We sell bench tools to people who solder, build models, sew and inspect small parts. We need an unlit head magnifier visor, worn on the forehead, that leaves both hands free; it will not be sold as eye protection.

1. Volume: 100,000 a year. Aim for a factory cost of 5 euros or less, packed.
2. At least four magnifications, the lowest 2.5x or less and the highest 4.5x or more, counted as 1 + dioptres / 4. Both eyes must work together up to at least 3x.
3. The wearer changes magnification with one finger, with the visor on. Nothing may come off and get lost. A lens stays where it is put when the head nods, and withstands a 10 N push.
4. The two-eyed view is at least 70 mm wide and 25 mm high. It suits pupils 54 to 72 mm apart without adjustment.
5. It fits heads from 530 to 610 mm round and goes over ordinary spectacles.
6. It shades the eyes from lamps overhead. For normal sight it tilts up at least 50 degrees above level.
7. It stays at any tilt, moves with 1.5 to 5 N at its front edge, and never needs tightening by the user.
8. Mass on the head: 170 g or less.
9. Closed up, it fits a carton 230 x 205 x 75 mm inside. Set down on a hard, flat bench, it must not rest on a lens.
10. People wipe the front lens with a thumb. It must take 40 N anywhere on its face.
11. No metal may touch the skin.

# The design

**Four strengths from three lenses**

Magnification is 1 + dioptres / 4, and the powers of thin lenses add when they are stacked. So I don't need four lenses. One fixed lens gives the lowest step, and two more that swing in give the rest. Loose, exchangeable plates would be simpler to mould, but the brief forbids anything that comes off.

The fixed lens gets 4.8 dioptres, a second two-eyed plate 4.4 and a small round loupe 7.7. The stacks come to 4.8, 9.2, 12.5 and 16.9 dioptres, or 2.2x, 3.3x, 4.1x and 5.2x. The strongest stack focuses only about 60 mm away (1000 / 16.9), which is tight for a soldering iron.

Could the strong steps serve both eyes too? Each eye must turn inward by the offset of the lens's optical centre, in centimetres, times its power. With centres 14 mm from the middle, 16.9 dioptres asks 1.4 x 16.9 = 24 prism dioptres of each eye. That is too much, so the loupe serves the right eye alone.

The same sum places the centres in the two-eyed plates. In the middle of each half of an 88 mm field they would sit at 22 mm, and the fixed plate alone would ask 2.2 x 4.8 = 10.6 an eye. A single lens centred at zero asks nothing, but with 204 mm radii on both faces its corners fall (44² + 15²) / 204 = 10.6 mm, so it must be nearly 12 mm thick. At 14 mm the fall is 5.5 mm and the plate 6.5 mm thick. Cooling time grows with the square of thickness, so the thick lens would cool about three times as long, which the 5 euro aim won't bear. I take 14 mm in the fixed plate and 12.5 mm in the second. Together the eyes converge about 13 prism dioptres with one plate and 24 with both.

Mass settles the lens material. The two fields hold about 13 cm³ each. Glass at 2.5 g/cm³ instead of acrylic at 1.19 adds 35 g and takes a 145 g visor to 180 g. Moulded acrylic also needs no grinding.

**Where the lenses go when they are not wanted**

The fixed plate stands in a window in the hood's front wall. Its field is 88 x 30 mm, and the power is shared between both faces, so only 0.8 mm stands proud in front. Its lugs are 2 mm thick and are clamped behind the wall by four screws. The screws pass through slots open to the plate's edges, so there is no thin bridge of acrylic beside them to crack.

The second plate could hinge in front, but then the loupe would have to stand at least its 6.5 mm further out. I hinge it behind, on 5.8 mm pins along its top. It swings up 101 degrees until its two finger grips meet the roof. Lowered, it stops against the brackets, 0.8 mm behind the fixed plate.

Two identical acetal brackets carry it. Each takes two of the front screws, holds a pin in an eye, and has a leaf 2.5 mm thick whose nib drops into a notch in the pin at each end of the travel. Passing between notches lifts the nib 0.9 mm. Over 18.6 mm of leaf that is a strain of 3 x 2.5 x 0.9 / (2 x 18.6²), about 1%, which acetal takes. I expect 1 to 4 N at the grip.

The loupe shares the plate's upper corner screw on the wearer's right, which saves a fixing. From there a 31 mm arm brings the lens before the right eye. A 6 mm post holds the ring 5.7 mm clear of the fixed plate. Parked straight up, the ring would reach about 75 mm above the bench, all of the carton's height, so it parks up and outward. The screw clamps a brass bush, and the arm turns on that, so swinging can't loosen the screw. A 12 N wave spring gives the friction.

**Tilt that stays put**

The hood turns on two rivets at the temples. A plain rivet set tight would lose its grip as the plastics creep. I put a wave spring under each head: 60 N when squeezed by 2.3 mm, so 0.1 mm of creep costs about 4%. A flat steel washer keeps its crests off the ABS. With friction of 0.25 on both faces of each ear, at mean radii of about 4.5 and 7 mm, the torque is 2 x 60 x 0.25 x 11.5 = 345 N mm. At the front edge, 129 mm away, that is 2.7 N. I estimate the hood's weight at 90 N mm, so it holds with more than three times in hand.

**Round the head**

A ratchet headband adds moulded pieces and cost. A polypropylene forehead band and two vinyl straps with hook and loop tape do the job. The band is 217 mm long inside, from rivet to rivet. At 610 mm girth the back span is 393 mm, and the tapes, ending 232 and 216 mm from their rivets, overlap 55 mm. At 530 mm they overlap 125 mm. The inner strap is 36 mm wide and padded; the hooks face outward, away from the hair. A cup 2.2 mm deep at each end of the band surrounds the 1.7 mm of washer and rivet tail.

**Making and assembling it**

At 100,000 a year, moulds pay for every stiff plastic piece. The hood is ABS, mostly 2 mm thick. Its front leans 2 degrees for draft, and slides form the walls under the eave. The window is open below, because the lens reaches almost to the hood's edge. The lens plates come from polished steel and are gated on a long edge where they are thickest. The loupe ring is polycarbonate, and its lens snaps in behind three beads. Straps and pad are die-cut, the rivets cold headed from brass and tinned, and the bush sawn from tube. Screws, washers, wave springs and tapes are bought.

The brackets slide onto the second plate's pins, and the fixed plate goes on their pegs. This unit enters the hood from below and takes three screws. The loupe, strung on the fourth with its bush, washers and spring, follows. Then the band and straps, with their tapes and pad already sewn on, are riveted to the ears, and the straps are closed.

**Check against the brief**

1. Cost: not costed. The processes suit the volume, but the 5 euros, packed, must be checked against quotes before tooling.
2. Magnification: met, 2.2x to 5.2x in four steps, two-eyed to 3.3x.
3. One-finger change with nothing loose: met by layout, but not yet over spectacles (see 5). Holding and grip force are to be tested; the detent has only a modest margin over the second plate's weight. A 10 N push at the loupe's centre gives 310 N mm, and if all of it reaches the section beside the pivot hole, 5.2 x 3 mm, that is 40 MPa against about 60 for polycarbonate. At the ring's far rim it is 10 x 48.75 / 7.8 = 63 MPa: missed. The second plate's 8 x 2 mm tabs see 10 x 4.5 / 5.3 = 8 MPa. On the loupe, a 20 N knock would reach 80 MPa, past yield, and the small pivot lets the ring tip about 3 mm at its centre, so a firm push may bring its rim against the fixed plate. This is the weakest spot: the arm must be made thicker at its pivot, on a longer bush.
4. View: met, 29 mm high through both plates. The second plate's corners run into a flat rim, leaving 80 mm at the bottom edge and 74 mm at the top, where the hinge pins begin. One comfortable image across the pupil range is to be tested; 24 prism dioptres is a lot for long work, and if it tires the eyes, the lens centres must move inward.
5. Girth: met by tape length. Spectacles: lowered, the plates stay about 24 mm ahead of the forehead, but with the hood tilted 30 degrees down the second plate parks only about 10 mm ahead and swings to within about 7 mm. A spectacle wearer would have to lift the hood before flipping it, so this is not met. Before the hood's mould is released, its sides must be lengthened to carry the plates further ahead, within the 230 - 207 = 23 mm that the carton leaves and at some cost in mass and in the tilt's holding margin. How much is to be tested on heads with spectacles. The model still has the shorter sides, without this change.
6. Shade: met by the roof and side walls. Tilt: about 64 degrees estimated; to be tested on heads.
7. Tilt force: 2.7 N calculated. With all 23 mm added to the hood (see 5) it falls to 345 / 152 = 2.3 N, and on the way down, where the weight helps, to (345 - 90) / 152 = 1.7 N or less, close to the 1.5 N asked, so the longer hood needs stronger pivot springs. Force and lasting grip are to be tested, on the lengthened hood.
8. Mass: met as drawn, 145 g of 170; the longer sides (see 5) must stay within the other 25 g.
9. Carton: met, about 207 x 182 x 67 mm. Bench: not shown. The fixed plate clears it by only about 0.4 mm, of which play at the screws can take 0.2 and moulding tolerance the rest, and a soft mat may touch. The hood's front edge must be drawn lower. With the loupe left swung in, the visor rests on the loupe's ring.
10. Thumb: met. At mid-span 40 x 97 / 4 = 970 N mm gives about 8 MPa; pressed near a lug, the thin lens edge sees about 11. Acrylic breaks near 70.
11. Metal: the rivet tail lies 0.5 mm below the cup's rim. Soft skin might still reach it, so this is to be tested; if it does, a plastic cap must close the cup.

One moulding fault is still open: the hood thickens to nearly 4 mm where its roof meets the front wall and side steps, and may show sink marks there. Those corners must be cored out from inside.

design.py (build123d, millimetres) builds the pieces and their assembly, and ends with product, the parts list, where each made piece names the folder of its shop programs. Its other words: bodies: what moves as one, the first standing still; joins: how the copies of a body hold; joints: a tree, each at 0 in the pose drawn; after: joints that move first; holds_by: the pair that keeps a setting, or hand, or load; lifted: off the floor for this move; flexible: thin and springy; stops: copies that meet at the end of a range; followers: pushed along until they touch; order: each copy with the way it comes from, and how far; show: about six seconds of the product at work; set: formed after fitting; limbs: a latch, tab or flap that bends as part of its piece; yearly: how many are made in a year; spec: the ratings, loads, sizes and flows of such a product.

FILE: design.py
"""Head magnifier visor: a tilting hood with a fixed and a flip-down binocular plate and a swing-out loupe."""
from functools import cache
from math import cos, radians, sin, sqrt, tan

from build123d import *

# Hood. x values are half widths where the flared sides, drawn on, would cross y = 0
WALL, DRAFT, FLARE = 2, 2, 10
NOSE_X, NOSE_R, NOSE_INNER_R = 64, 16, 13
PANEL_X, STEP_Y, STEP_LEAN = 66, 29, 3
EAVE_X, EAVE_Y, EAVE_Z, EAVE_R, EAVE_T, EAVE_FALL = 66.5, -3.5, 37, 15, 1.2, 2
CROWN = [(EAVE_Y, 0.5), (44, 17.5), (92, 28), (140, 31)]  # y, rise of the roof over its side edges
ROOF_T, EDGE_R = 2.2, 0.6  # thickness measured upright
LIP_Y, LIP_R, LIP_LEAN = 137.5, 91.5, 22  # a cone, with this radius at the height of its ends
LIP_END_Y, LIP_SLOPE, LIP_BLEND = 108, 35.5, 3
LIP_END_Z = EAVE_Z - LIP_END_Y * tan(radians(EAVE_FALL))
SKIRT = [(3.5, 0), (27, 5), (108, 5)]  # y, z of the lower edge
EAR_X, EAR_T, EAR_R, EAR_DRAFT, EAR_BLEND = 84, 3, 10.5, 0.5, 100
PIVOT_Y, PIVOT_Z, PIVOT_HOLE = 125.5, 18, 6.3
RECESS_D, RECESS = 12.8, 1.5  # for the thrust washer and wave spring under the rivet's head
HOOD_L, HOOD_H = 140, 75  # room that the hood is cut from

# Lens plates. Powers 2.2, 3.3, 4.1 and 5.2 from 4.8, 4.4 and 7.7 dioptres
FIELD_W, FIELD_H, FIELD_Z, PLAY = 88, 30, 15.5, 0.2
FIXED_R, FIXED_FRONT, FIXED_BACK = 204, 2.8, 3.7  # radius of both faces, and their height over the lugs' seat
INNER_R, INNER_T, EDGE_DRAFT = 111, 6.5, 1
FIXED_CENTRE, INNER_CENTRE = 14, 12.5
LUG_T, LUG_R, LUG_BEVEL_W, LUG_BEVEL = 2, 1, 3, 0.6  # the lugs' ends are bevelled to clear the hood's round corners

# Thread-forming screws for plastics; each runs 2 d into a bracket and ends inside it
SCREW_X, SCREW_Y, SCREW_HEAD_D, SCREW_HEAD_H = 48.5, 10.5, 5.3, 2
SCREW_D, SCREW_PITCH, PLATE_SCREW_L, LOUPE_SCREW_L = 3, 1.34, 10, 22
CLEAR_D, PILOT_D = 3.4, 2.4  # the pilot is 0.8 d
LUG_X = SCREW_X + 2 * SCREW_D  # the fixed plate's lugs reach 2 d past the screws
WASHER_BORE, WASHER_D, WASHER_T = 3.2, 7, 0.5  # ISO 7089 M3

# Wave springs give hood and loupe their friction, and have the travel to take up tolerance and creep.
# Each stands on a flat steel thrust washer, so that no crest rubs on plastic
SMALL_SPRING, SMALL_FITTED = (4.4, 5.7), 1.5  # bore and outside; 12 N, squeezed by 1.5
PIVOT_SPRING, PIVOT_FITTED = (9.3, 11.6), 2  # 60 N, squeezed by 2.3
SMALL_SHIM, SMALL_SHIM_T = (4.1, 8), 0.5  # DIN 988 4 x 8
PIVOT_SHIM, PIVOT_SHIM_T = (6.1, 12), 0.3  # DIN 988 6 x 12
AXLE_PLAY = 0.3

# Hinge of the inner plate
BRACKET_W, WEB_T, BOSS_D, BOSS_H = 6, 3, 6.6, 7
PEG_D, PEG_H, PEG_Y, PEG_PLAY = 2, 1.6, 4.5, 0.1
HINGE_Y, HINGE_DEPTH = 18, WALL + LUG_T + BOSS_H + LUG_T
HANG = 17  # from the pins to the plate's middle; lowered, it stays 1 above the hood's lower edge
EYE_Z, EYE_R, EYE_PLAY, EYE_MOUTH, PIN_D, KNUCKLE_L = -BOSS_H - LUG_T, 4.6, 0.2, 1.6, 5.8, 8
KNUCKLE_X = SCREW_X - BRACKET_W / 2 - AXLE_PLAY
TAB_H, FINGER_X, FINGER_T, FINGER_DROP, FINGER_RISE = 8, 53, 2.5, 8.5, 4.5  # parked, the finger grips hang below the plate and their backs meet the roof
PARK = 101  # leaves room for a fingertip between the plate's edge and the roof

# Detent: a leaf on each bracket drops its nib into one of two notches in the pin, and about 3 N at the grip lifts it out
LEAF_ROOT, LEAF_T, LEAF_GAP, STEM_T = -1, 2.5, 0.5, 3.5
NIB_R, NIB_ANGLE, NIB_PRELOAD = 0.6, 8, 0.3
NOTCH, NOTCH_RAMP, NOTCH_BACK = 0.7, 30, 5  # the nib rests on the ramp, which is too shallow to lock, and presses the plate to its stop
LEAF_Z = EYE_Z - PIN_D / 2 - LEAF_GAP

# Loupe. The screw clamps a bush tight between two washers, and the arm turns on the bush
POST_D, POST_H, POST_DRAFT = 7, 6, 4
ARM_L, ARM_T, ARM_W, ARM_END = 31, 3, 11, 9.5
BUSH_D, BUSH_WALL, BUSH_L = 4, 0.4, ARM_T + SMALL_SHIM_T + SMALL_FITTED
LOUPE_PARKED, LOUPE_SWING = 162, 182  # the swing brings it before the right eye
RING_D, RING_H, RING_BEVEL, APERTURE, SEAT_H = 35.5, 4.5, 1.2, 28.5, 1.2
LOUPE_D, LOUPE_R, LOUPE_EDGE = 29.9, 64, 1.4
LOUPE_BORE, BEADS, BEAD_ARC, BARB, NIP = 30.8, 3, 12, 0.2, 0.05  # the wide bore lets the ring bow as the lens snaps in

# Head band: each strip runs through a side arc, a wide arc and a side arc, with short flats between.
STRIP_T, LEAD, SIDE_ANGLE, FLAT, SHOULDER_R = 1.5, EAR_R, 40, 2, 6
STRAP_X, STRAP_R, TUCK_R = EAR_X - EAR_T - STRIP_T, 30, 17  # inner face of each strap at its rivet; the inner strap's end tucks inside the band
BAND_X, BAND_R = STRAP_X - STRIP_T, 20  # the band keeps the forehead 58 ahead of the rivets, clear of lip and inner plate
BAND_W, BAND_NECK, BAND_TAPER, BAND_DRAFT = 28, 14, 30, 0.8
CUP_D, CUP_BORE, CUP_H, CUP_RIM, CUP_DRAFT = 20, 12.8, 2.2, 2, 0.6  # keeps washer and rivet off the temple
INNER_W, INNER_L, INNER_NECK, INNER_TAPER, INNER_TIP = 36, 238, 13, 20, 17.5
OUTER_W, OUTER_L, OUTER_TIP = 2 * EAR_R, 220, 6
PAD_W, PAD_T, PAD_FROM, PAD_TO, PAD_TIP = 28, 1, 27, 231, 8
TAPE_W, TAPE_T, TAPE_L, HOOK_TO, LOOP_TO = 20, 1, 130, 232, 216
LAYERS = STRIP_T + 2 * TAPE_T  # from the inner face of one strap to that of the other
PEELED, WORKING = 40, -30  # peeled so far, the straps swivel past each other; the hood is tilted so that the eyes look squarely through the lenses

# Shoulder rivet
HEAD_D, HEAD_RIM, HEAD_H = 15, 0.8, 1.9
SHOULDER_D, LEAD_IN, TAIL_D, TAIL_BORE, TAIL_FLOOR, ROLL_D, ROLL_H = 6, 0.4, 4, 2.8, 0.3, 5.8, 0.7
BACKING_BORE, BACKING_D, BACKING_T = 4.3, 12, 1  # ISO 7093 M4
HEAD_X = EAR_X - RECESS + PIVOT_SHIM_T + PIVOT_FITTED  # the head stands clear of the ear, so that only the spring clamps
GRIP = HEAD_X - BAND_X

FACE = Rot(-DRAFT, 0, 0) * Pos(0, 0, FIELD_Z) * Rot(90, 0, 0)  # middle of the window; z forward, y up
EAVE = Plane(Pos(0, 0, EAVE_Z) * Rot(-EAVE_FALL, 0, 0))  # underside of the eave
CORNERS = [(x, y) for x in (-SCREW_X, SCREW_X) for y in (-SCREW_Y, SCREW_Y)]
PEGS = [(x, y) for x in (-SCREW_X, SCREW_X) for y in (-PEG_Y, PEG_Y)]
LOUPE_AT = (-SCREW_X, SCREW_Y)
UP = (Align.CENTER, Align.CENTER, Align.MIN)
DOWN = (Align.CENTER, Align.CENTER, Align.MAX)


def flared(half, front, radius=0):
    """The hood's plan from y = front backward, with round front corners."""
    with BuildSketch() as plan:
        a, b = [(half + y * tan(radians(FLARE)), y) for y in (front, HOOD_L + 10)]
        Polygon(a, b, (-b[0], b[1]), (-a[0], a[1]), align=None)
        if radius:
            fillet(plan.vertices().group_by(Axis.Y)[0], radius)
    return plan.sketch


def roof(drop, inset):
    """All that lies under the crowned roof or within the lip's cone."""
    reach, lean = EAR_X + 11, tan(radians(LIP_LEAN))
    with BuildPart() as body:
        for y, rise in CROWN:
            half = EAVE_X + y * tan(radians(FLARE))
            radius = (half**2 + rise**2) / (2 * rise)
            top = EAVE_Z + EAVE_T - y * tan(radians(EAVE_FALL)) + rise - drop
            edge = top - radius + sqrt(radius**2 - reach**2)
            with BuildSketch(Plane.XZ.offset(-y)):
                with BuildLine():
                    ThreePointArc((-reach, edge), (0, top), (reach, edge))
                    Polyline((reach, edge), (reach, -5), (-reach, -5), (-reach, edge))
                make_face()
        loft()
        with Locations(Pos(0, LIP_Y, LIP_END_Z - 10) * Rot(0, 0, 90)):
            Cone(LIP_R - inset + 10 * lean, LIP_R - inset - 40 * lean, 50, align=UP)
        fillet(body.edges().filter_by(GeomType.BSPLINE).sort_by(SortBy.LENGTH)[-1], LIP_BLEND + inset)
    return body.part


def side_view():
    """The hood's outline from the side: lower edge, ear and the sloping top of the lip."""
    ear = [Vector(PIVOT_Y, PIVOT_Z) + Vector(EAR_R, 0).rotate(Axis.Z, a) for a in (-75, 0, 75)]
    peak = (LIP_END_Y - (HOOD_H - LIP_END_Z) / tan(radians(LIP_SLOPE)), HOOD_H)
    with BuildSketch(Plane.YZ) as view:
        with BuildLine():
            FilletPolyline((2 * EAVE_Y, 0), *SKIRT, ear[0], radius=(10, 60, 120))
            ThreePointArc(*ear)
            Polyline(ear[2], (LIP_END_Y, LIP_END_Z), peak, (2 * EAVE_Y, HOOD_H), (2 * EAVE_Y, 0))
        make_face()
    return view.sketch


@cache
def hood_outside():
    with BuildPart() as panel:
        extrude(flared(PANEL_X, 0), HOOD_H, taper=DRAFT)
        Box(2 * EAR_X, 2 * HOOD_L, HOOD_H, align=UP, mode=Mode.INTERSECT)
        fillet([e for e in panel.edges() if abs(e.center().X) > EAR_X - 0.01 and 0 < e.center().Z < HOOD_H and e.center().Y < HOOD_L - 1], EAR_BLEND)
        split(bisect_by=Plane(Pos(0, STEP_Y, 0) * Rot(STEP_LEAN - 90, 0, 0)))
    with BuildPart() as body:
        extrude(flared(EAVE_X, EAVE_Y, EAVE_R), HOOD_H)
        split(bisect_by=EAVE)
        extrude(flared(NOSE_X, 0, NOSE_R), HOOD_H, taper=DRAFT)
        add(panel)
        extrude(side_view(), EAR_X, both=True, mode=Mode.INTERSECT)
        add(roof(0, 0), mode=Mode.INTERSECT)
        fillet(body.edges().sort_by(Axis.Z)[-1], EDGE_R)  # crest of the lip, then rim of the roof
        fillet([e for e in body.edges().filter_by(GeomType.BSPLINE) if EAVE_R < e.length < 2 * EAVE_X], EDGE_R)
    return body.part


@cache
def hood_inside():
    low = EAR_X - EAR_T + PIVOT_Z * tan(radians(EAR_DRAFT))
    with BuildPart() as room:
        extrude(flared(NOSE_X - WALL, WALL, NOSE_INNER_R), HOOD_H, taper=DRAFT)
        extrude(flared(PANEL_X - WALL, STEP_Y + WALL / 2), HOOD_H, taper=DRAFT)
        with BuildSketch():
            Rectangle(2 * low, 2 * HOOD_L - 2)
        extrude(amount=HOOD_H, taper=EAR_DRAFT, mode=Mode.INTERSECT)
        add(roof(ROOF_T, WALL / cos(radians(LIP_LEAN))), mode=Mode.INTERSECT)
    return room.part


@cache
def make_hood():
    with BuildPart() as hood:
        add(hood_outside())
        add(hood_inside(), mode=Mode.SUBTRACT)
        with BuildSketch(Plane(FACE * Pos(*LOUPE_AT, POST_H))):  # loupe post
            Circle(POST_D / 2)
        extrude(amount=-POST_H - WALL / 2, taper=-POST_DRAFT)
        with Locations(FACE * Pos(0, -FIELD_H / 2)):  # window, open below
            Box(FIELD_W + 2 * PLAY, 2 * (FIELD_H + PLAY), 3 * WALL, mode=Mode.SUBTRACT)
        for corner in CORNERS:  # screw holes, cored level
            length = WALL + POST_H * (corner == LOUPE_AT)
            with Locations(Pos((FACE * Pos(*corner, length / 2 - WALL)).position) * Rot(90, 0, 0)):
                Cylinder((CLEAR_D + 0.2 * (corner == LOUPE_AT)) / 2, length + 1, mode=Mode.SUBTRACT)
        for side in (1, -1):
            with Locations(Pos(side * EAR_X, PIVOT_Y, PIVOT_Z) * Rot(0, 90 * side, 0)):
                CounterBoreHole(PIVOT_HOLE / 2, RECESS_D / 2, RECESS, EAR_T + 1)
    return hood.part


def lens_pair(radius, thick, centre):
    """Two plano-convex fields side by side, flat on z = 0, each thickest at centre from the middle."""
    with BuildPart() as pair:
        with BuildSketch():
            Rectangle(FIELD_W, FIELD_H)
        extrude(amount=thick + 1, taper=EDGE_DRAFT)
        with Locations(Pos(centre, 0, thick - radius) * Rot(90, 0, 0) * Rot(0, 0, -90)):
            Sphere(radius, mode=Mode.INTERSECT)
        split(bisect_by=Plane.YZ)
        mirror(about=Plane.YZ)
    return pair.part


def make_fixed_plate():  # convex both ways; the front stands in the window, which locates it
    with BuildPart() as plate:
        with BuildSketch() as lugs:  # the screws pass through open slots, which leave no thin bridge of acrylic to crack
            Rectangle(2 * LUG_X, FIELD_H)
            with GridLocations(2 * SCREW_X, FIELD_H, 2, 2):
                SlotCenterToCenter(FIELD_H - 2 * SCREW_Y, CLEAR_D, rotation=90, mode=Mode.SUBTRACT)
            for side in (0, -1):
                fillet(lugs.vertices().group_by(Axis.Y)[side], LUG_R)
            Rectangle(FIELD_W - 1, FIELD_H, mode=Mode.SUBTRACT)
        extrude(amount=LUG_T, taper=EDGE_DRAFT)
        with BuildSketch(Plane.XZ):  # bevels
            Polygon((LUG_X - LUG_BEVEL_W, 0), (LUG_X, 0), (LUG_X, LUG_BEVEL), align=None)
            mirror(about=Plane.YZ)
        extrude(amount=FIELD_H, both=True, mode=Mode.SUBTRACT)
        with Locations(*PEGS):  # these place the brackets
            Hole((PEG_D + PEG_PLAY) / 2)
        add(lens_pair(FIXED_R, FIXED_BACK, FIXED_CENTRE))
        add(lens_pair(FIXED_R, FIXED_FRONT, FIXED_CENTRE), rotation=(180, 0, 0))
    return plate.part


def make_inner_plate():
    floor = Vector(0, NOTCH - PIN_D / 2)
    with BuildPart() as plate:
        with BuildSketch():  # rim of the lens, stop tab and hinge arm
            Rectangle(FIELD_W / 2, FIELD_H, align=(Align.MIN, Align.CENTER))
            with Locations((0, -FIELD_H / 2)):
                Rectangle(FINGER_X + FINGER_T / 2, TAB_H, align=Align.MIN)
            with Locations((KNUCKLE_X, HANG)):
                Rectangle(KNUCKLE_L, PIN_D, align=Align.MAX)
        extrude(amount=LUG_T)
        for height in (FINGER_DROP, -FINGER_RISE):  # finger grip
            with BuildSketch():
                with Locations((FINGER_X, -FIELD_H / 2)):
                    Rectangle(FINGER_T, TAB_H, align=Align.MIN)
            extrude(amount=height, taper=EDGE_DRAFT)
        for end in (0, -1):
            fillet(plate.edges().filter_by(Axis.X).group_by(Axis.Z)[end], 2)
        with Locations(Pos(KNUCKLE_X - KNUCKLE_L, HANG) * Rot(0, 90, 0)):
            Cylinder(PIN_D / 2, KNUCKLE_L + BRACKET_W + 2 * AXLE_PLAY, align=UP)
        with BuildSketch(Plane.YZ.offset(KNUCKLE_X)):  # the notches' ramps face each other
            for turn, side in ((NIB_ANGLE, -1), (NIB_ANGLE + PARK, 1)):
                flanks = [floor + Vector(way * PIN_D, 0).rotate(Axis.Z, -way * angle) for way, angle in ((side, NOTCH_RAMP), (-side, NOTCH_BACK))]
                with Locations(Pos(HANG, 0) * Rot(0, 0, -turn)):
                    Polygon(floor, *flanks[::side], align=None)
        extrude(amount=BRACKET_W + 1, mode=Mode.SUBTRACT)
        mirror(about=Plane.YZ)
        add(lens_pair(INNER_R, INNER_T, INNER_CENTRE))
    return plate.part


def make_bracket():  # takes the front screws, and carries, stops and catches the inner plate
    top, stem, back = HINGE_Y + PIN_D / 2, LEAF_ROOT - STEM_T, LEAF_Z - LEAF_T
    seated = PIN_D / 2 - NOTCH + NIB_R / cos(radians(NOTCH_RAMP)) - NIB_PRELOAD
    nib = Vector(HINGE_Y, EYE_Z) + Vector(0, -seated).rotate(Axis.Z, -NIB_ANGLE)
    with BuildPart() as bracket:
        with BuildSketch(Plane.YZ) as spring:  # foot, stem and leaf
            Polygon((-SCREW_Y, 0), (-SCREW_Y, -WALL), (stem, -WALL), (stem, back), (HINGE_Y + 1, back), (HINGE_Y + 1, LEAF_Z),
                    (LEAF_ROOT, LEAF_Z), (LEAF_ROOT, -WALL), (top, -WALL), (top, 0), align=None)
            fillet(spring.vertices().filter_by_position(Axis.X, LEAF_ROOT, LEAF_ROOT), 1)
            fillet(spring.vertices().group_by(Axis.Y)[0].sort_by(Axis.X)[0], STEM_T)
            with Locations(nib - Vector(0, LEAF_T / 4)):
                SlotCenterToCenter(LEAF_T / 2, 2 * NIB_R, rotation=90)
        extrude(amount=BRACKET_W / 2, both=True)
        with BuildSketch(Plane.YZ):  # webs tie the stem to the lower boss and the eye to the upper one
            Polygon((-SCREW_Y, 0), (-SCREW_Y, -BOSS_H), (stem, -BOSS_H), (stem, 0), align=None)
            Polygon((SCREW_Y, 0), (SCREW_Y, -BOSS_H), (top, -BOSS_H), (top, 0), align=None)
            with Locations((HINGE_Y, EYE_Z)):
                Circle(EYE_R - 0.5, mode=Mode.SUBTRACT)
        extrude(amount=WEB_T / 2, both=True)
        with BuildSketch(Plane.YZ):  # eye, open toward the leaf
            with Locations((HINGE_Y, EYE_Z)):
                Circle(EYE_R)
                Circle((PIN_D + EYE_PLAY) / 2, mode=Mode.SUBTRACT)
            split(bisect_by=Plane.XZ.offset(EYE_MOUTH - EYE_Z), keep=Keep.BOTTOM)
        extrude(amount=BRACKET_W / 2, both=True)
        with Locations((0, -SCREW_Y), (0, SCREW_Y)):
            Cylinder(BOSS_D / 2, BOSS_H, align=DOWN)
            CounterSinkHole(PILOT_D / 2, CLEAR_D / 2, BOSS_H, 90)
        with Locations((0, -PEG_Y), (0, PEG_Y)):
            Cylinder(PEG_D / 2, PEG_H, align=UP)
    return bracket.part


def make_loupe_holder():  # its front face lies on z = 0, and the lens snaps in from behind
    bore, land, rim, catch = LOUPE_BORE / 2, LOUPE_D / 2, RING_D / 2, SEAT_H + LOUPE_EDGE - NIP
    with BuildPart() as holder:
        with BuildSketch(Plane.XZ) as ring:
            Polygon((APERTURE / 2, 0), (rim - RING_BEVEL, 0), (rim, RING_H - ARM_T), (rim, RING_H), (bore + 0.1, RING_H), (bore, SEAT_H), (APERTURE / 2, SEAT_H), align=None)
            fillet(ring.vertices().group_by(Axis.Y)[0].sort_by(Axis.X)[-1], 1)
        revolve(axis=Axis.Z)
        for k in range(BEADS):  # their slopes press the lens on its seat, and strip from the mould
            with BuildSketch(Plane(Rot(0, 0, (360 * k + 180) / BEADS - BEAD_ARC / 2) * Rot(90, 0, 0))):
                Polygon((land, SEAT_H), (bore + 0.5, SEAT_H), (bore + 0.5, RING_H), (land + 0.2, RING_H), (land - BARB, catch + 2 * BARB), (land - BARB, catch + BARB), (land, catch), align=None)
            revolve(axis=Axis.Z, revolution_arc=BEAD_ARC)
        with BuildSketch(Plane.XY.offset(RING_H)):  # arm
            Polygon((-ARM_L, ARM_END / 2), (-ARM_L, -ARM_END / 2), (-bore - 0.7, -ARM_W / 2), (-bore - 0.7, ARM_W / 2), align=None)
            with Locations((-ARM_L, 0)):
                Circle(ARM_END / 2)
                Circle((BUSH_D + AXLE_PLAY) / 2, mode=Mode.SUBTRACT)
        extrude(amount=-ARM_T)
    return holder.part


def make_loupe_bush():
    return make_ring(BUSH_D - 2 * BUSH_WALL, BUSH_D, BUSH_L)


def make_loupe_lens():
    edge = LOUPE_D / 2
    with BuildPart() as lens:
        with BuildSketch(Plane.XZ):
            with BuildLine():
                top = (0, LOUPE_EDGE + LOUPE_R - sqrt(LOUPE_R**2 - edge**2))
                Polyline(top, (0, 0), (edge, 0), (edge, LOUPE_EDGE))
                RadiusArc(top, (edge, LOUPE_EDGE), LOUPE_R)
            make_face()
        revolve(axis=Axis.Z)
    return lens.part


def arcs(span, side, end, offset=0):
    """Inside radius and angle of the three arcs that cross span, moved outward by offset. An end arc tighter than the side arc falls short of it."""
    a = radians(SIDE_ANGLE)
    wide = (span / 2 - side * (1 - cos(a)) - FLAT * sin(a)) / cos(a)
    return [(side + offset, SIDE_ANGLE), (wide + offset, 180 - 2 * SIDE_ANGLE), (end + offset, SIDE_ANGLE)]


BAND_ARCS = arcs(2 * BAND_X, BAND_R, BAND_R)
INNER_ARCS, PAD_ARCS, HOOK_ARCS = [arcs(2 * STRAP_X - LAYERS, STRAP_R, TUCK_R, offset) for offset in (0, -PAD_T, STRIP_T)]
LOOP_ARCS, OUTER_ARCS = [arcs(2 * STRAP_X - LAYERS, STRAP_R, STRAP_R, offset) for offset in (LAYERS - TAPE_T, LAYERS)]
BAND_L = 2 * (LEAD + FLAT) + sum((r + STRIP_T / 2) * radians(a) for r, a in BAND_ARCS)


def strip(bends, thick, width, start, end, draft=0):
    """A strip on edge from start to end, measured from the rivet. Its inner face leaves the origin along +y and curves toward -x."""
    with BuildLine() as path:
        last = Line((thick / 2, -2 * EAR_R), (thick / 2, LEAD))
        for (radius, angle), flat in zip(bends, (FLAT, FLAT, LEAD + 3 * EAR_R)):
            last = JernArc(last @ 1, last % 1, radius + thick / 2, angle)
            last = Line(last @ 1, last @ 1 + last % 1 * flat)
    whole = path.wire()
    with BuildPart() as body:
        with BuildSketch():
            trace(whole.trim((start + 2 * EAR_R) / whole.length, (end + 2 * EAR_R) / whole.length).edges(), line_width=thick)
        extrude(amount=width / 2, taper=draft)
        mirror(about=Plane.XY)
    return body.part

def rivet_end(edge, depth):
    """What is cut from a strip's end, to depth along -x, to round it, pierce it and shape it to the corners of edge."""
    last = edge[-1] if edge else (0, EAR_R)
    with BuildPart() as scrap:
        with BuildSketch(Plane.YZ.offset(2 * STRIP_T)):
            with BuildLine():
                CenterArc((0, 0), EAR_R, 90, 90)
                if edge:
                    FilletPolyline((0, EAR_R), *edge, radius=SHOULDER_R)
                Polyline(last, (last[0], INNER_W), (-INNER_W, INNER_W), (-INNER_W, 0), (-EAR_R, 0))
            make_face()
            mirror(about=Plane.XZ)
            Circle(PIVOT_HOLE / 2)
        extrude(amount=-depth)
    return scrap.part

def tips(body, thick, width):
    """The short edges at the corners of a strip's square ends."""
    ends = body.faces().filter_by(lambda face: abs(face.area - thick * width) < 0.01)
    return ends.edges().filter_by(lambda edge: edge.length < 2 * thick)


def make_forehead_band():
    pocket = CUP_BORE / 2
    with BuildPart() as cup:
        with BuildSketch() as dome:
            Polygon((STRIP_T / 2, 0), (STRIP_T / 2, CUP_D / 2), (-0.5, CUP_D / 2), (-CUP_H, pocket + CUP_RIM), (-CUP_H - 0.3, 0), align=None)
            fillet(dome.vertices().sort_by(Axis.X)[1], 1.5)
        revolve(axis=Axis.X)
        with BuildSketch(Plane(Rot(0, CUP_DRAFT, 0) * Plane.YZ.location)):  # the washer's pocket is open at one side, for the mould
            Circle(pocket)
            Polygon((-pocket, 0), (pocket, 0), (pocket + PLAY, CUP_D), (-pocket - PLAY, CUP_D), align=None)
        extrude(amount=-2 * CUP_H, mode=Mode.SUBTRACT)
    with BuildPart() as band:
        add(strip(BAND_ARCS, STRIP_T, BAND_W, -EAR_R - 1, BAND_L + EAR_R + 1, BAND_DRAFT))
        add([cup.part, mirror(cup.part, Plane.YZ.offset(-BAND_X), mode=Mode.PRIVATE)])
        add(rivet_end([(BAND_NECK, EAR_R), (BAND_TAPER, BAND_W / 2), (BAND_TAPER + 4, BAND_W / 2)], 3 * BAND_X), mode=Mode.SUBTRACT)
    return band.part


def make_inner_strap():
    with BuildPart() as strap:
        add(strip(INNER_ARCS, STRIP_T, INNER_W, -EAR_R, INNER_L))
        add(rivet_end([(INNER_NECK, EAR_R), (INNER_TAPER, INNER_W / 2), (INNER_TAPER + 4, INNER_W / 2)], STRAP_X), mode=Mode.SUBTRACT)
        fillet(tips(strap, STRIP_T, INNER_W), INNER_TIP)
    return strap.part


def make_outer_strap():  # its free end lies behind the inner strap
    with BuildPart() as strap:
        add(strip(OUTER_ARCS, STRIP_T, OUTER_W, -EAR_R, OUTER_L))
        add(rivet_end([], STRAP_X), mode=Mode.SUBTRACT)
        fillet(tips(strap, STRIP_T, OUTER_W), OUTER_TIP)
    return strap.part


def make_pad():  # sewn on along its rim, which leaves a border of the strap showing
    with BuildPart() as pad:
        add(strip(PAD_ARCS, PAD_T, PAD_W, PAD_FROM, PAD_TO))
        fillet(tips(pad, PAD_T, PAD_W), PAD_TIP)
    return pad.part


def make_tape(bends, end):
    return strip(bends, TAPE_T, TAPE_W, end - TAPE_L, end)


def make_rivet():
    """As set: the hollow tail is rolled over the backing washer."""
    seat = -GRIP - BACKING_T
    with BuildPart() as rivet:
        with BuildSketch(Plane.XZ):
            with BuildLine():
                Polyline((HEAD_D / 2, HEAD_RIM), (HEAD_D / 2, 0), (SHOULDER_D / 2, 0), (SHOULDER_D / 2, 2 * LEAD_IN - GRIP), (SHOULDER_D / 2 - LEAD_IN, -GRIP),
                         (TAIL_D / 2, -GRIP), (TAIL_D / 2, seat), (ROLL_D / 2, seat))
                ThreePointArc((ROLL_D / 2, seat), ((ROLL_D + TAIL_BORE) / 4, seat - ROLL_H), (TAIL_BORE / 2, seat))
                Polyline((TAIL_BORE / 2, seat), (TAIL_BORE / 2, -GRIP - TAIL_FLOOR), (0, -GRIP), (0, HEAD_H))
                TangentArc((0, HEAD_H), (HEAD_D / 2, HEAD_RIM), tangent=(1, 0))
            make_face()
        revolve(axis=Axis.Z)
    return rivet.part


def make_screw(length):
    shank, head = SCREW_D / 2, SCREW_HEAD_D / 2
    with BuildPart() as screw:
        with BuildSketch(Plane.XZ):
            with BuildLine():
                Polyline((shank, SCREW_HEAD_H), (0, SCREW_HEAD_H), (0, -length), (shank - 0.3, -length), (shank, 0.3 - length), (shank, 0), (head, 0), (head, 0.7))
                TangentArc((head, 0.7), (shank, SCREW_HEAD_H), tangent=(0, 1))
            make_face()
        revolve(axis=Axis.Z)
        with BuildSketch(Plane.XY.offset(SCREW_HEAD_H)):  # cross recess
            Rectangle(2.8, 0.7)
            Rectangle(0.7, 2.8)
        extrude(amount=-1.4, mode=Mode.SUBTRACT)
    return screw.part


def make_ring(bore, outside, height):
    with BuildPart() as ring:
        with BuildSketch():
            Circle(outside / 2)
            Circle(bore / 2, mode=Mode.SUBTRACT)
        extrude(amount=height)
    return ring.part


def make_wave_spring(bore, outside, fitted):
    thick, waves, into = 0.2, 3, 0.15
    rise, steps = (fitted - thick) / 2 + into, [radians(a) for a in range(0, 360, 15)]
    rims = [Edge.make_spline([(d / 2 * cos(a), d / 2 * sin(a), (fitted - thick) / 2 + rise * cos(waves * a)) for a in steps], periodic=True) for d in (bore, outside)]
    with BuildPart() as spring:
        extrude(Face.make_surface_from_curves(*rims), thick, dir=(0, 0, 1))
    return spring.part


def screw_entry(length, finish):
    return {"bought": f"thread-forming screw for plastics {SCREW_D} x {length}, pan head, cross recess", "material": "bolt steel 23MnB4", "finish": finish,
            "threads": [{"male": True, "d": SCREW_D, "pitch": -SCREW_PITCH, "from": [0, 0, 0], "to": [0, 0, -length]}]}


PIVOTS = [Pos(0, PIVOT_Y, PIVOT_Z) * Rot(0, 90 * side, 0) for side in (1, -1)]  # z outward
NEAR, FAR = [Pos(0, PIVOT_Y, PIVOT_Z) * Rot(0, turn, 0) for turn in (0, 180)]  # x outward
LOUPE = FACE * Pos(*LOUPE_AT, POST_H + WASHER_T) * Rot(0, 0, LOUPE_PARKED)
RING = LOUPE * Pos(ARM_L, 0, RING_H) * Rot(180, 0, 0)
BRACKETS = [FACE * Pos(x, 0, -WALL - LUG_T) for x in (SCREW_X, -SCREW_X)]
HINGE = FACE * Pos(0, HINGE_Y, -HINGE_DEPTH)
PEEL = Vector(-STRAP_R - LAYERS, LEAD) + Vector(STRAP_R + LAYERS + STRIP_T / 2, 0).rotate(Axis.Z, SIDE_ANGLE)  # end of the outer strap's side arc
FORWARD = (FACE * Pos(0, 0, 1)).position - FACE.position

product = {
    "name": "Head magnifier visor",
    "yearly": 100000,
    "pieces": {
        "Hood": {"folder": "hood", "material": "ABS", "finish": "#262b2c plastic"},
        "Fixed plate": {"folder": "fixed_plate", "material": "acrylic", "finish": "clear"},
        "Inner plate": {"folder": "inner_plate", "material": "acrylic", "finish": "clear"},
        "Hinge bracket": {"folder": "bracket", "material": "acetal (POM)", "finish": "white plastic"},
        "Loupe holder": {"folder": "loupe_holder", "material": "PC", "finish": "#262b2c plastic"},
        "Loupe lens": {"folder": "loupe_lens", "material": "acrylic", "finish": "clear"},
        "Loupe bush": {"folder": "loupe_bush", "material": "brass C260", "finish": "brass"},
        "Forehead band": {"folder": "forehead_band", "material": "PP", "finish": "black plastic", "flexible": True},
        "Inner strap": {"folder": "inner_strap", "material": "PVC", "finish": "black plastic", "flexible": True},  # plasticised, leather-grained PVC
        "Outer strap": {"folder": "outer_strap", "material": "PVC", "finish": "black plastic", "flexible": True},  # plasticised, leather-grained PVC
        "Strap pad": {"folder": "pad", "material": "fabric", "finish": "#17191b plastic"},  # vinyl-coated cloth
        "Pivot rivet": {"folder": "rivet", "material": "brass C260", "finish": "tin", "set": True},  # free of nickel: its tail lies at the temple
        "Hook tape": {"bought": "hook tape 20 x 130", "material": "fabric", "finish": "black fabric", "flexible": True},
        "Loop tape": {"bought": "loop tape 20 x 130", "material": "fabric", "finish": "black fabric", "flexible": True},
        "Plate screw": screw_entry(PLATE_SCREW_L, "blackened steel"),
        "Loupe screw": screw_entry(LOUPE_SCREW_L, "nickel"),
        "Loupe washer": {"bought": "ISO7089 M3", "finish": "nickel"},
        "Loupe thrust washer": {"bought": "shim washer DIN 988 4 x 8 x 0.5", "material": "stainless steel 304", "finish": "stainless steel"},
        "Pivot thrust washer": {"bought": "shim washer DIN 988 6 x 12 x 0.3", "material": "stainless steel 304", "finish": "stainless steel"},
        "Wave spring": {"bought": "crest-to-crest wave spring for bore 6, rod 4: free height 3, 12 N at 1.5",
                        "material": "stainless spring steel 301", "flexible": True},
        "Pivot wave spring": {"bought": "crest-to-crest wave spring for bore 12, rod 8.5: free height 4.3, 60 N at 2",
                              "material": "stainless spring steel 301", "flexible": True},
        "Backing washer": {"bought": "large washer ISO 7093 M4, 4.3 x 12 x 1", "material": "stainless steel 304", "finish": "stainless steel"},
    },
    "bodies": {
        "band": ["Forehead band-1", "Pivot rivet-1", "Pivot rivet-2", "Backing washer-1", "Backing washer-2",
                 "Pivot wave spring-1", "Pivot wave spring-2", "Pivot thrust washer-1", "Pivot thrust washer-2"],
        "hood": ["Hood-1", "Fixed plate-1", "Hinge bracket-1", "Hinge bracket-2", "Plate screw-1", "Plate screw-2", "Plate screw-3",
                 "Loupe screw-1", "Loupe bush-1", "Loupe washer-1", "Loupe washer-2", "Wave spring-1", "Loupe thrust washer-1"],
        "inner strap": ["Inner strap-1", "Strap pad-1", "Hook tape-1"],
        "outer strap": ["Outer strap-1", "Loop tape-1"],
        "inner plate": ["Inner plate-1"],
        "loupe": ["Loupe holder-1", "Loupe lens-1"],
    },
    "joins": [
        ["Loupe lens-1", "Loupe holder-1", "snap"],
        ["Pivot rivet-1", "Backing washer-1", "stake"], ["Pivot rivet-2", "Backing washer-2", "stake"],
        ["Strap pad-1", "Inner strap-1", "sew"], ["Hook tape-1", "Inner strap-1", "sew"], ["Loop tape-1", "Outer strap-1", "sew"],
    ],
    "joints": [
        {"name": "lift", "type": "hinge", "on": "band", "moves": "hood", "at": [0, PIVOT_Y, PIVOT_Z], "axis": [-1, 0, 0], "range": [-114, 105],
         "holds_by": ["Pivot thrust washer-1", "Hood-1"], "lifted": True},  # the hood passes outside the band; off the head, it turns until it meets the straps
        {"name": "swivel", "type": "hinge", "on": "band", "moves": "inner strap", "at": [0, PIVOT_Y, PIVOT_Z], "axis": [1, 0, 0], "range": [-178, 178],
         "after": {"peel": PEELED}, "holds_by": ["Inner strap-1", "Forehead band-1"], "lifted": True},  # each strap turns on its own rivet
        {"name": "outer swivel", "type": "hinge", "on": "band", "moves": "outer strap", "at": [0, PIVOT_Y, PIVOT_Z], "axis": [1, 0, 0], "range": [-149, 149],
         "after": {"peel": PEELED}, "holds_by": ["Outer strap-1", "Forehead band-1"], "lifted": True},
        {"name": "flip", "type": "hinge", "on": "hood", "moves": "inner plate", "at": HINGE.position, "axis": [-1, 0, 0], "range": [0, PARK],
         "holds_by": ["detent 1", "Inner plate-1"], "lifted": True},
        {"name": "swing", "type": "hinge", "on": "hood", "moves": "loupe", "at": LOUPE.position, "axis": -FORWARD,
         "holds_by": ["Loupe thrust washer-1", "Loupe holder-1"], "lifted": True},
    ],
    "limbs": [
        {"name": "peel", "of": "Outer strap-1", "box": [[-3 * STRAP_X, 0, -OUTER_W], [PEEL.X, STRAP_X, OUTER_W]], "with": ["Loop tape-1"],
         "at": (NEAR * Pos(STRAP_X, 0) * Pos(PEEL)).position, "axis": [0, 0, -1], "range": [0, 90],
         "holds_by": ["Loop tape-1", "Hook tape-1"]},  # both straps bend all along, and close again at any girth
        *[{"name": f"detent {k}", "of": f"Hinge bracket-{k}", "box": [[-BRACKET_W, LEAF_ROOT + 1, LEAF_Z - 2 * LEAF_T], [BRACKET_W, HINGE_Y + EYE_R, EYE_Z - EYE_MOUTH - 0.1]],
           "at": (place * Pos(0, LEAF_ROOT, LEAF_Z - LEAF_T / 2)).position, "axis": [-1, 0, 0], "range": [0, 3.5]} for k, place in enumerate(BRACKETS, 1)],
    ],
    "followers": [{"joint": f"detent {k}", "between": [f"detent {k}", "Inner plate-1"], "toward": -1} for k in (1, 2)],
    "stops": [
        {"joint": "flip", "at": 0, "between": ["Inner plate-1", "Hood-1"]},
        {"joint": "flip", "at": PARK, "between": ["Inner plate-1", "Hinge bracket-1"]},
    ],
    "spec": {"grams": 145, "loads": [  # a hand against each stop, a knock on the loupe, and a thumb that wipes the plate
        {"joint": "lift", "newtons": 20}, {"joint": "flip", "newtons": 20},
        {"on": "Loupe holder-1", "newtons": 20, "way": -FORWARD, "at": RING.position},
        {"on": "Fixed plate-1", "newtons": 50, "way": -FORWARD, "at": FACE.position}]},
    "order": [
        {"put": ["Hood-1"]},
        {"group": "lenses", "steps": [
            {"put": ["Inner plate-1"]},
            {"put": ["Hinge bracket-1"], "from": [1, 0, 0], "travel": 15},
            {"put": ["Hinge bracket-2"], "from": [-1, 0, 0], "travel": 15},
            {"put": ["Fixed plate-1"], "from": FORWARD, "travel": 15}]},
        {"put": ["@lenses"], "path": [-FORWARD, (0, 0, -55)]},
        {"put": ["Plate screw-1", "Plate screw-2", "Plate screw-3"], "from": FORWARD, "travel": 25},
        {"group": "ring", "steps": [{"put": ["Loupe holder-1"]}, {"put": ["Loupe lens-1"], "from": -FORWARD, "travel": 10}]},
        {"put": ["Loupe washer-1"], "from": FORWARD, "travel": 15},  # from here to the screw, the pieces are strung on the screw and go on with it
        {"put": ["Loupe bush-1"], "from": FORWARD, "travel": 15},
        {"put": ["@ring"], "from": FORWARD, "travel": 15},
        {"put": ["Loupe thrust washer-1"], "from": FORWARD, "travel": 15},
        {"put": ["Wave spring-1"], "from": FORWARD, "travel": 15},
        {"put": ["Loupe washer-2"], "from": FORWARD, "travel": 15},
        {"put": ["Loupe screw-1"], "from": FORWARD, "travel": 30},
        {"put": ["Forehead band-1"], "from": [0, 0, -1], "travel": 45},
        {"group": "outer strap", "steps": [{"put": ["Outer strap-1"]}, {"put": ["Loop tape-1"], "from": [0, -1, 0], "travel": 90}]},
        {"put": ["@outer strap"], "from": [0, 1, 0], "travel": 40},
        {"put": ["Pivot thrust washer-1"], "from": [1, 0, 0], "travel": 10},
        {"put": ["Pivot wave spring-1"], "from": [1, 0, 0], "travel": 10},
        {"put": ["Backing washer-1"], "from": [-1, 0, 0], "travel": 10},
        {"put": ["Pivot rivet-1"], "from": [1, 0, 0], "travel": 20},
        {"group": "inner strap", "steps": [
            {"put": ["Inner strap-1"]},
            {"put": ["Strap pad-1"], "from": [0, -1, 0], "travel": 90},
            {"put": ["Hook tape-1"], "from": [0, 1, 0], "travel": 90}]},
        {"put": ["@inner strap"], "from": [0, 0, 1], "travel": 45},  # the straps are sewn flat, riveted open and closed last
        {"put": ["Pivot thrust washer-2"], "from": [-1, 0, 0], "travel": 10},
        {"put": ["Pivot wave spring-2"], "from": [-1, 0, 0], "travel": 10},
        {"put": ["Backing washer-2"], "from": [1, 0, 0], "travel": 10},
        {"put": ["Pivot rivet-2"], "from": [-1, 0, 0], "travel": 20},
    ],
    "show": [
        {"move": {"peel": 25}, "seconds": 0.6},
        {"move": {"peel": 0}, "seconds": 0.6},
        {"move": {"lift": 45}, "seconds": 0.8},
        {"move": {"lift": WORKING}, "seconds": 1.1},
        {"move": {"flip": PARK}, "seconds": 1},
        {"move": {"swing": LOUPE_SWING}, "seconds": 1.2},
        {"move": {"lift": 0, "swing": 0, "flip": 0}, "seconds": 1},
    ],
}

if __name__ == "__main__":
    bracket, rivet, plate_screw = make_bracket(), make_rivet(), make_screw(PLATE_SCREW_L)
    pivot_spring, pivot_shim = make_wave_spring(*PIVOT_SPRING, PIVOT_FITTED), make_ring(*PIVOT_SHIM, PIVOT_SHIM_T)
    washer, backing = make_ring(WASHER_BORE, WASHER_D, WASHER_T), make_ring(BACKING_BORE, BACKING_D, BACKING_T)
    assembly = Compound(children=[
        Location() * make_hood(),  # Hood-1
        FACE * Pos(0, 0, -WALL) * Rot(0, 180, 0) * make_fixed_plate(),  # Fixed plate-1
        HINGE * Rot(PARK, 0, 0) * Pos(0, -HANG) * make_inner_plate(),  # Inner plate-1
        *[place * bracket for place in BRACKETS],  # Hinge bracket
        *[FACE * Pos(*corner) * plate_screw for corner in CORNERS if corner != LOUPE_AT],  # Plate screw
        RING * make_loupe_holder(),  # Loupe holder-1
        RING * Pos(0, 0, SEAT_H) * make_loupe_lens(),  # Loupe lens-1
        LOUPE * make_loupe_bush(),  # Loupe bush-1
        LOUPE * Pos(0, 0, ARM_T) * make_ring(*SMALL_SHIM, SMALL_SHIM_T),  # Loupe thrust washer-1
        LOUPE * Pos(0, 0, ARM_T + SMALL_SHIM_T) * make_wave_spring(*SMALL_SPRING, SMALL_FITTED),  # Wave spring-1
        *[LOUPE * Pos(0, 0, z) * washer for z in (-WASHER_T, BUSH_L)],  # Loupe washer
        LOUPE * Pos(0, 0, BUSH_L + WASHER_T) * make_screw(LOUPE_SCREW_L),  # Loupe screw-1
        NEAR * Pos(BAND_X, 0, 0) * Rot(180, 0, 0) * make_forehead_band(),  # Forehead band-1
        FAR * Pos(STRAP_X, 0, 0) * make_inner_strap(),  # Inner strap-1
        FAR * Pos(STRAP_X - PAD_T, 0, 0) * make_pad(),  # Strap pad-1
        FAR * Pos(STRAP_X + STRIP_T, 0, 0) * make_tape(HOOK_ARCS, HOOK_TO),  # Hook tape-1
        NEAR * Pos(STRAP_X, 0, 0) * make_outer_strap(),  # Outer strap-1
        NEAR * Pos(STRAP_X - TAPE_T, 0, 0) * make_tape(LOOP_ARCS, LOOP_TO),  # Loop tape-1
        *[pivot * Pos(0, 0, EAR_X - RECESS) * pivot_shim for pivot in PIVOTS],  # Pivot thrust washer
        *[pivot * Pos(0, 0, HEAD_X - PIVOT_FITTED) * pivot_spring for pivot in PIVOTS],  # Pivot wave spring
        *[pivot * Pos(0, 0, BAND_X - BACKING_T) * backing for pivot in PIVOTS],  # Backing washer
        *[pivot * Pos(0, 0, HEAD_X) * rivet for pivot in PIVOTS],  # Pivot rivet
    ])
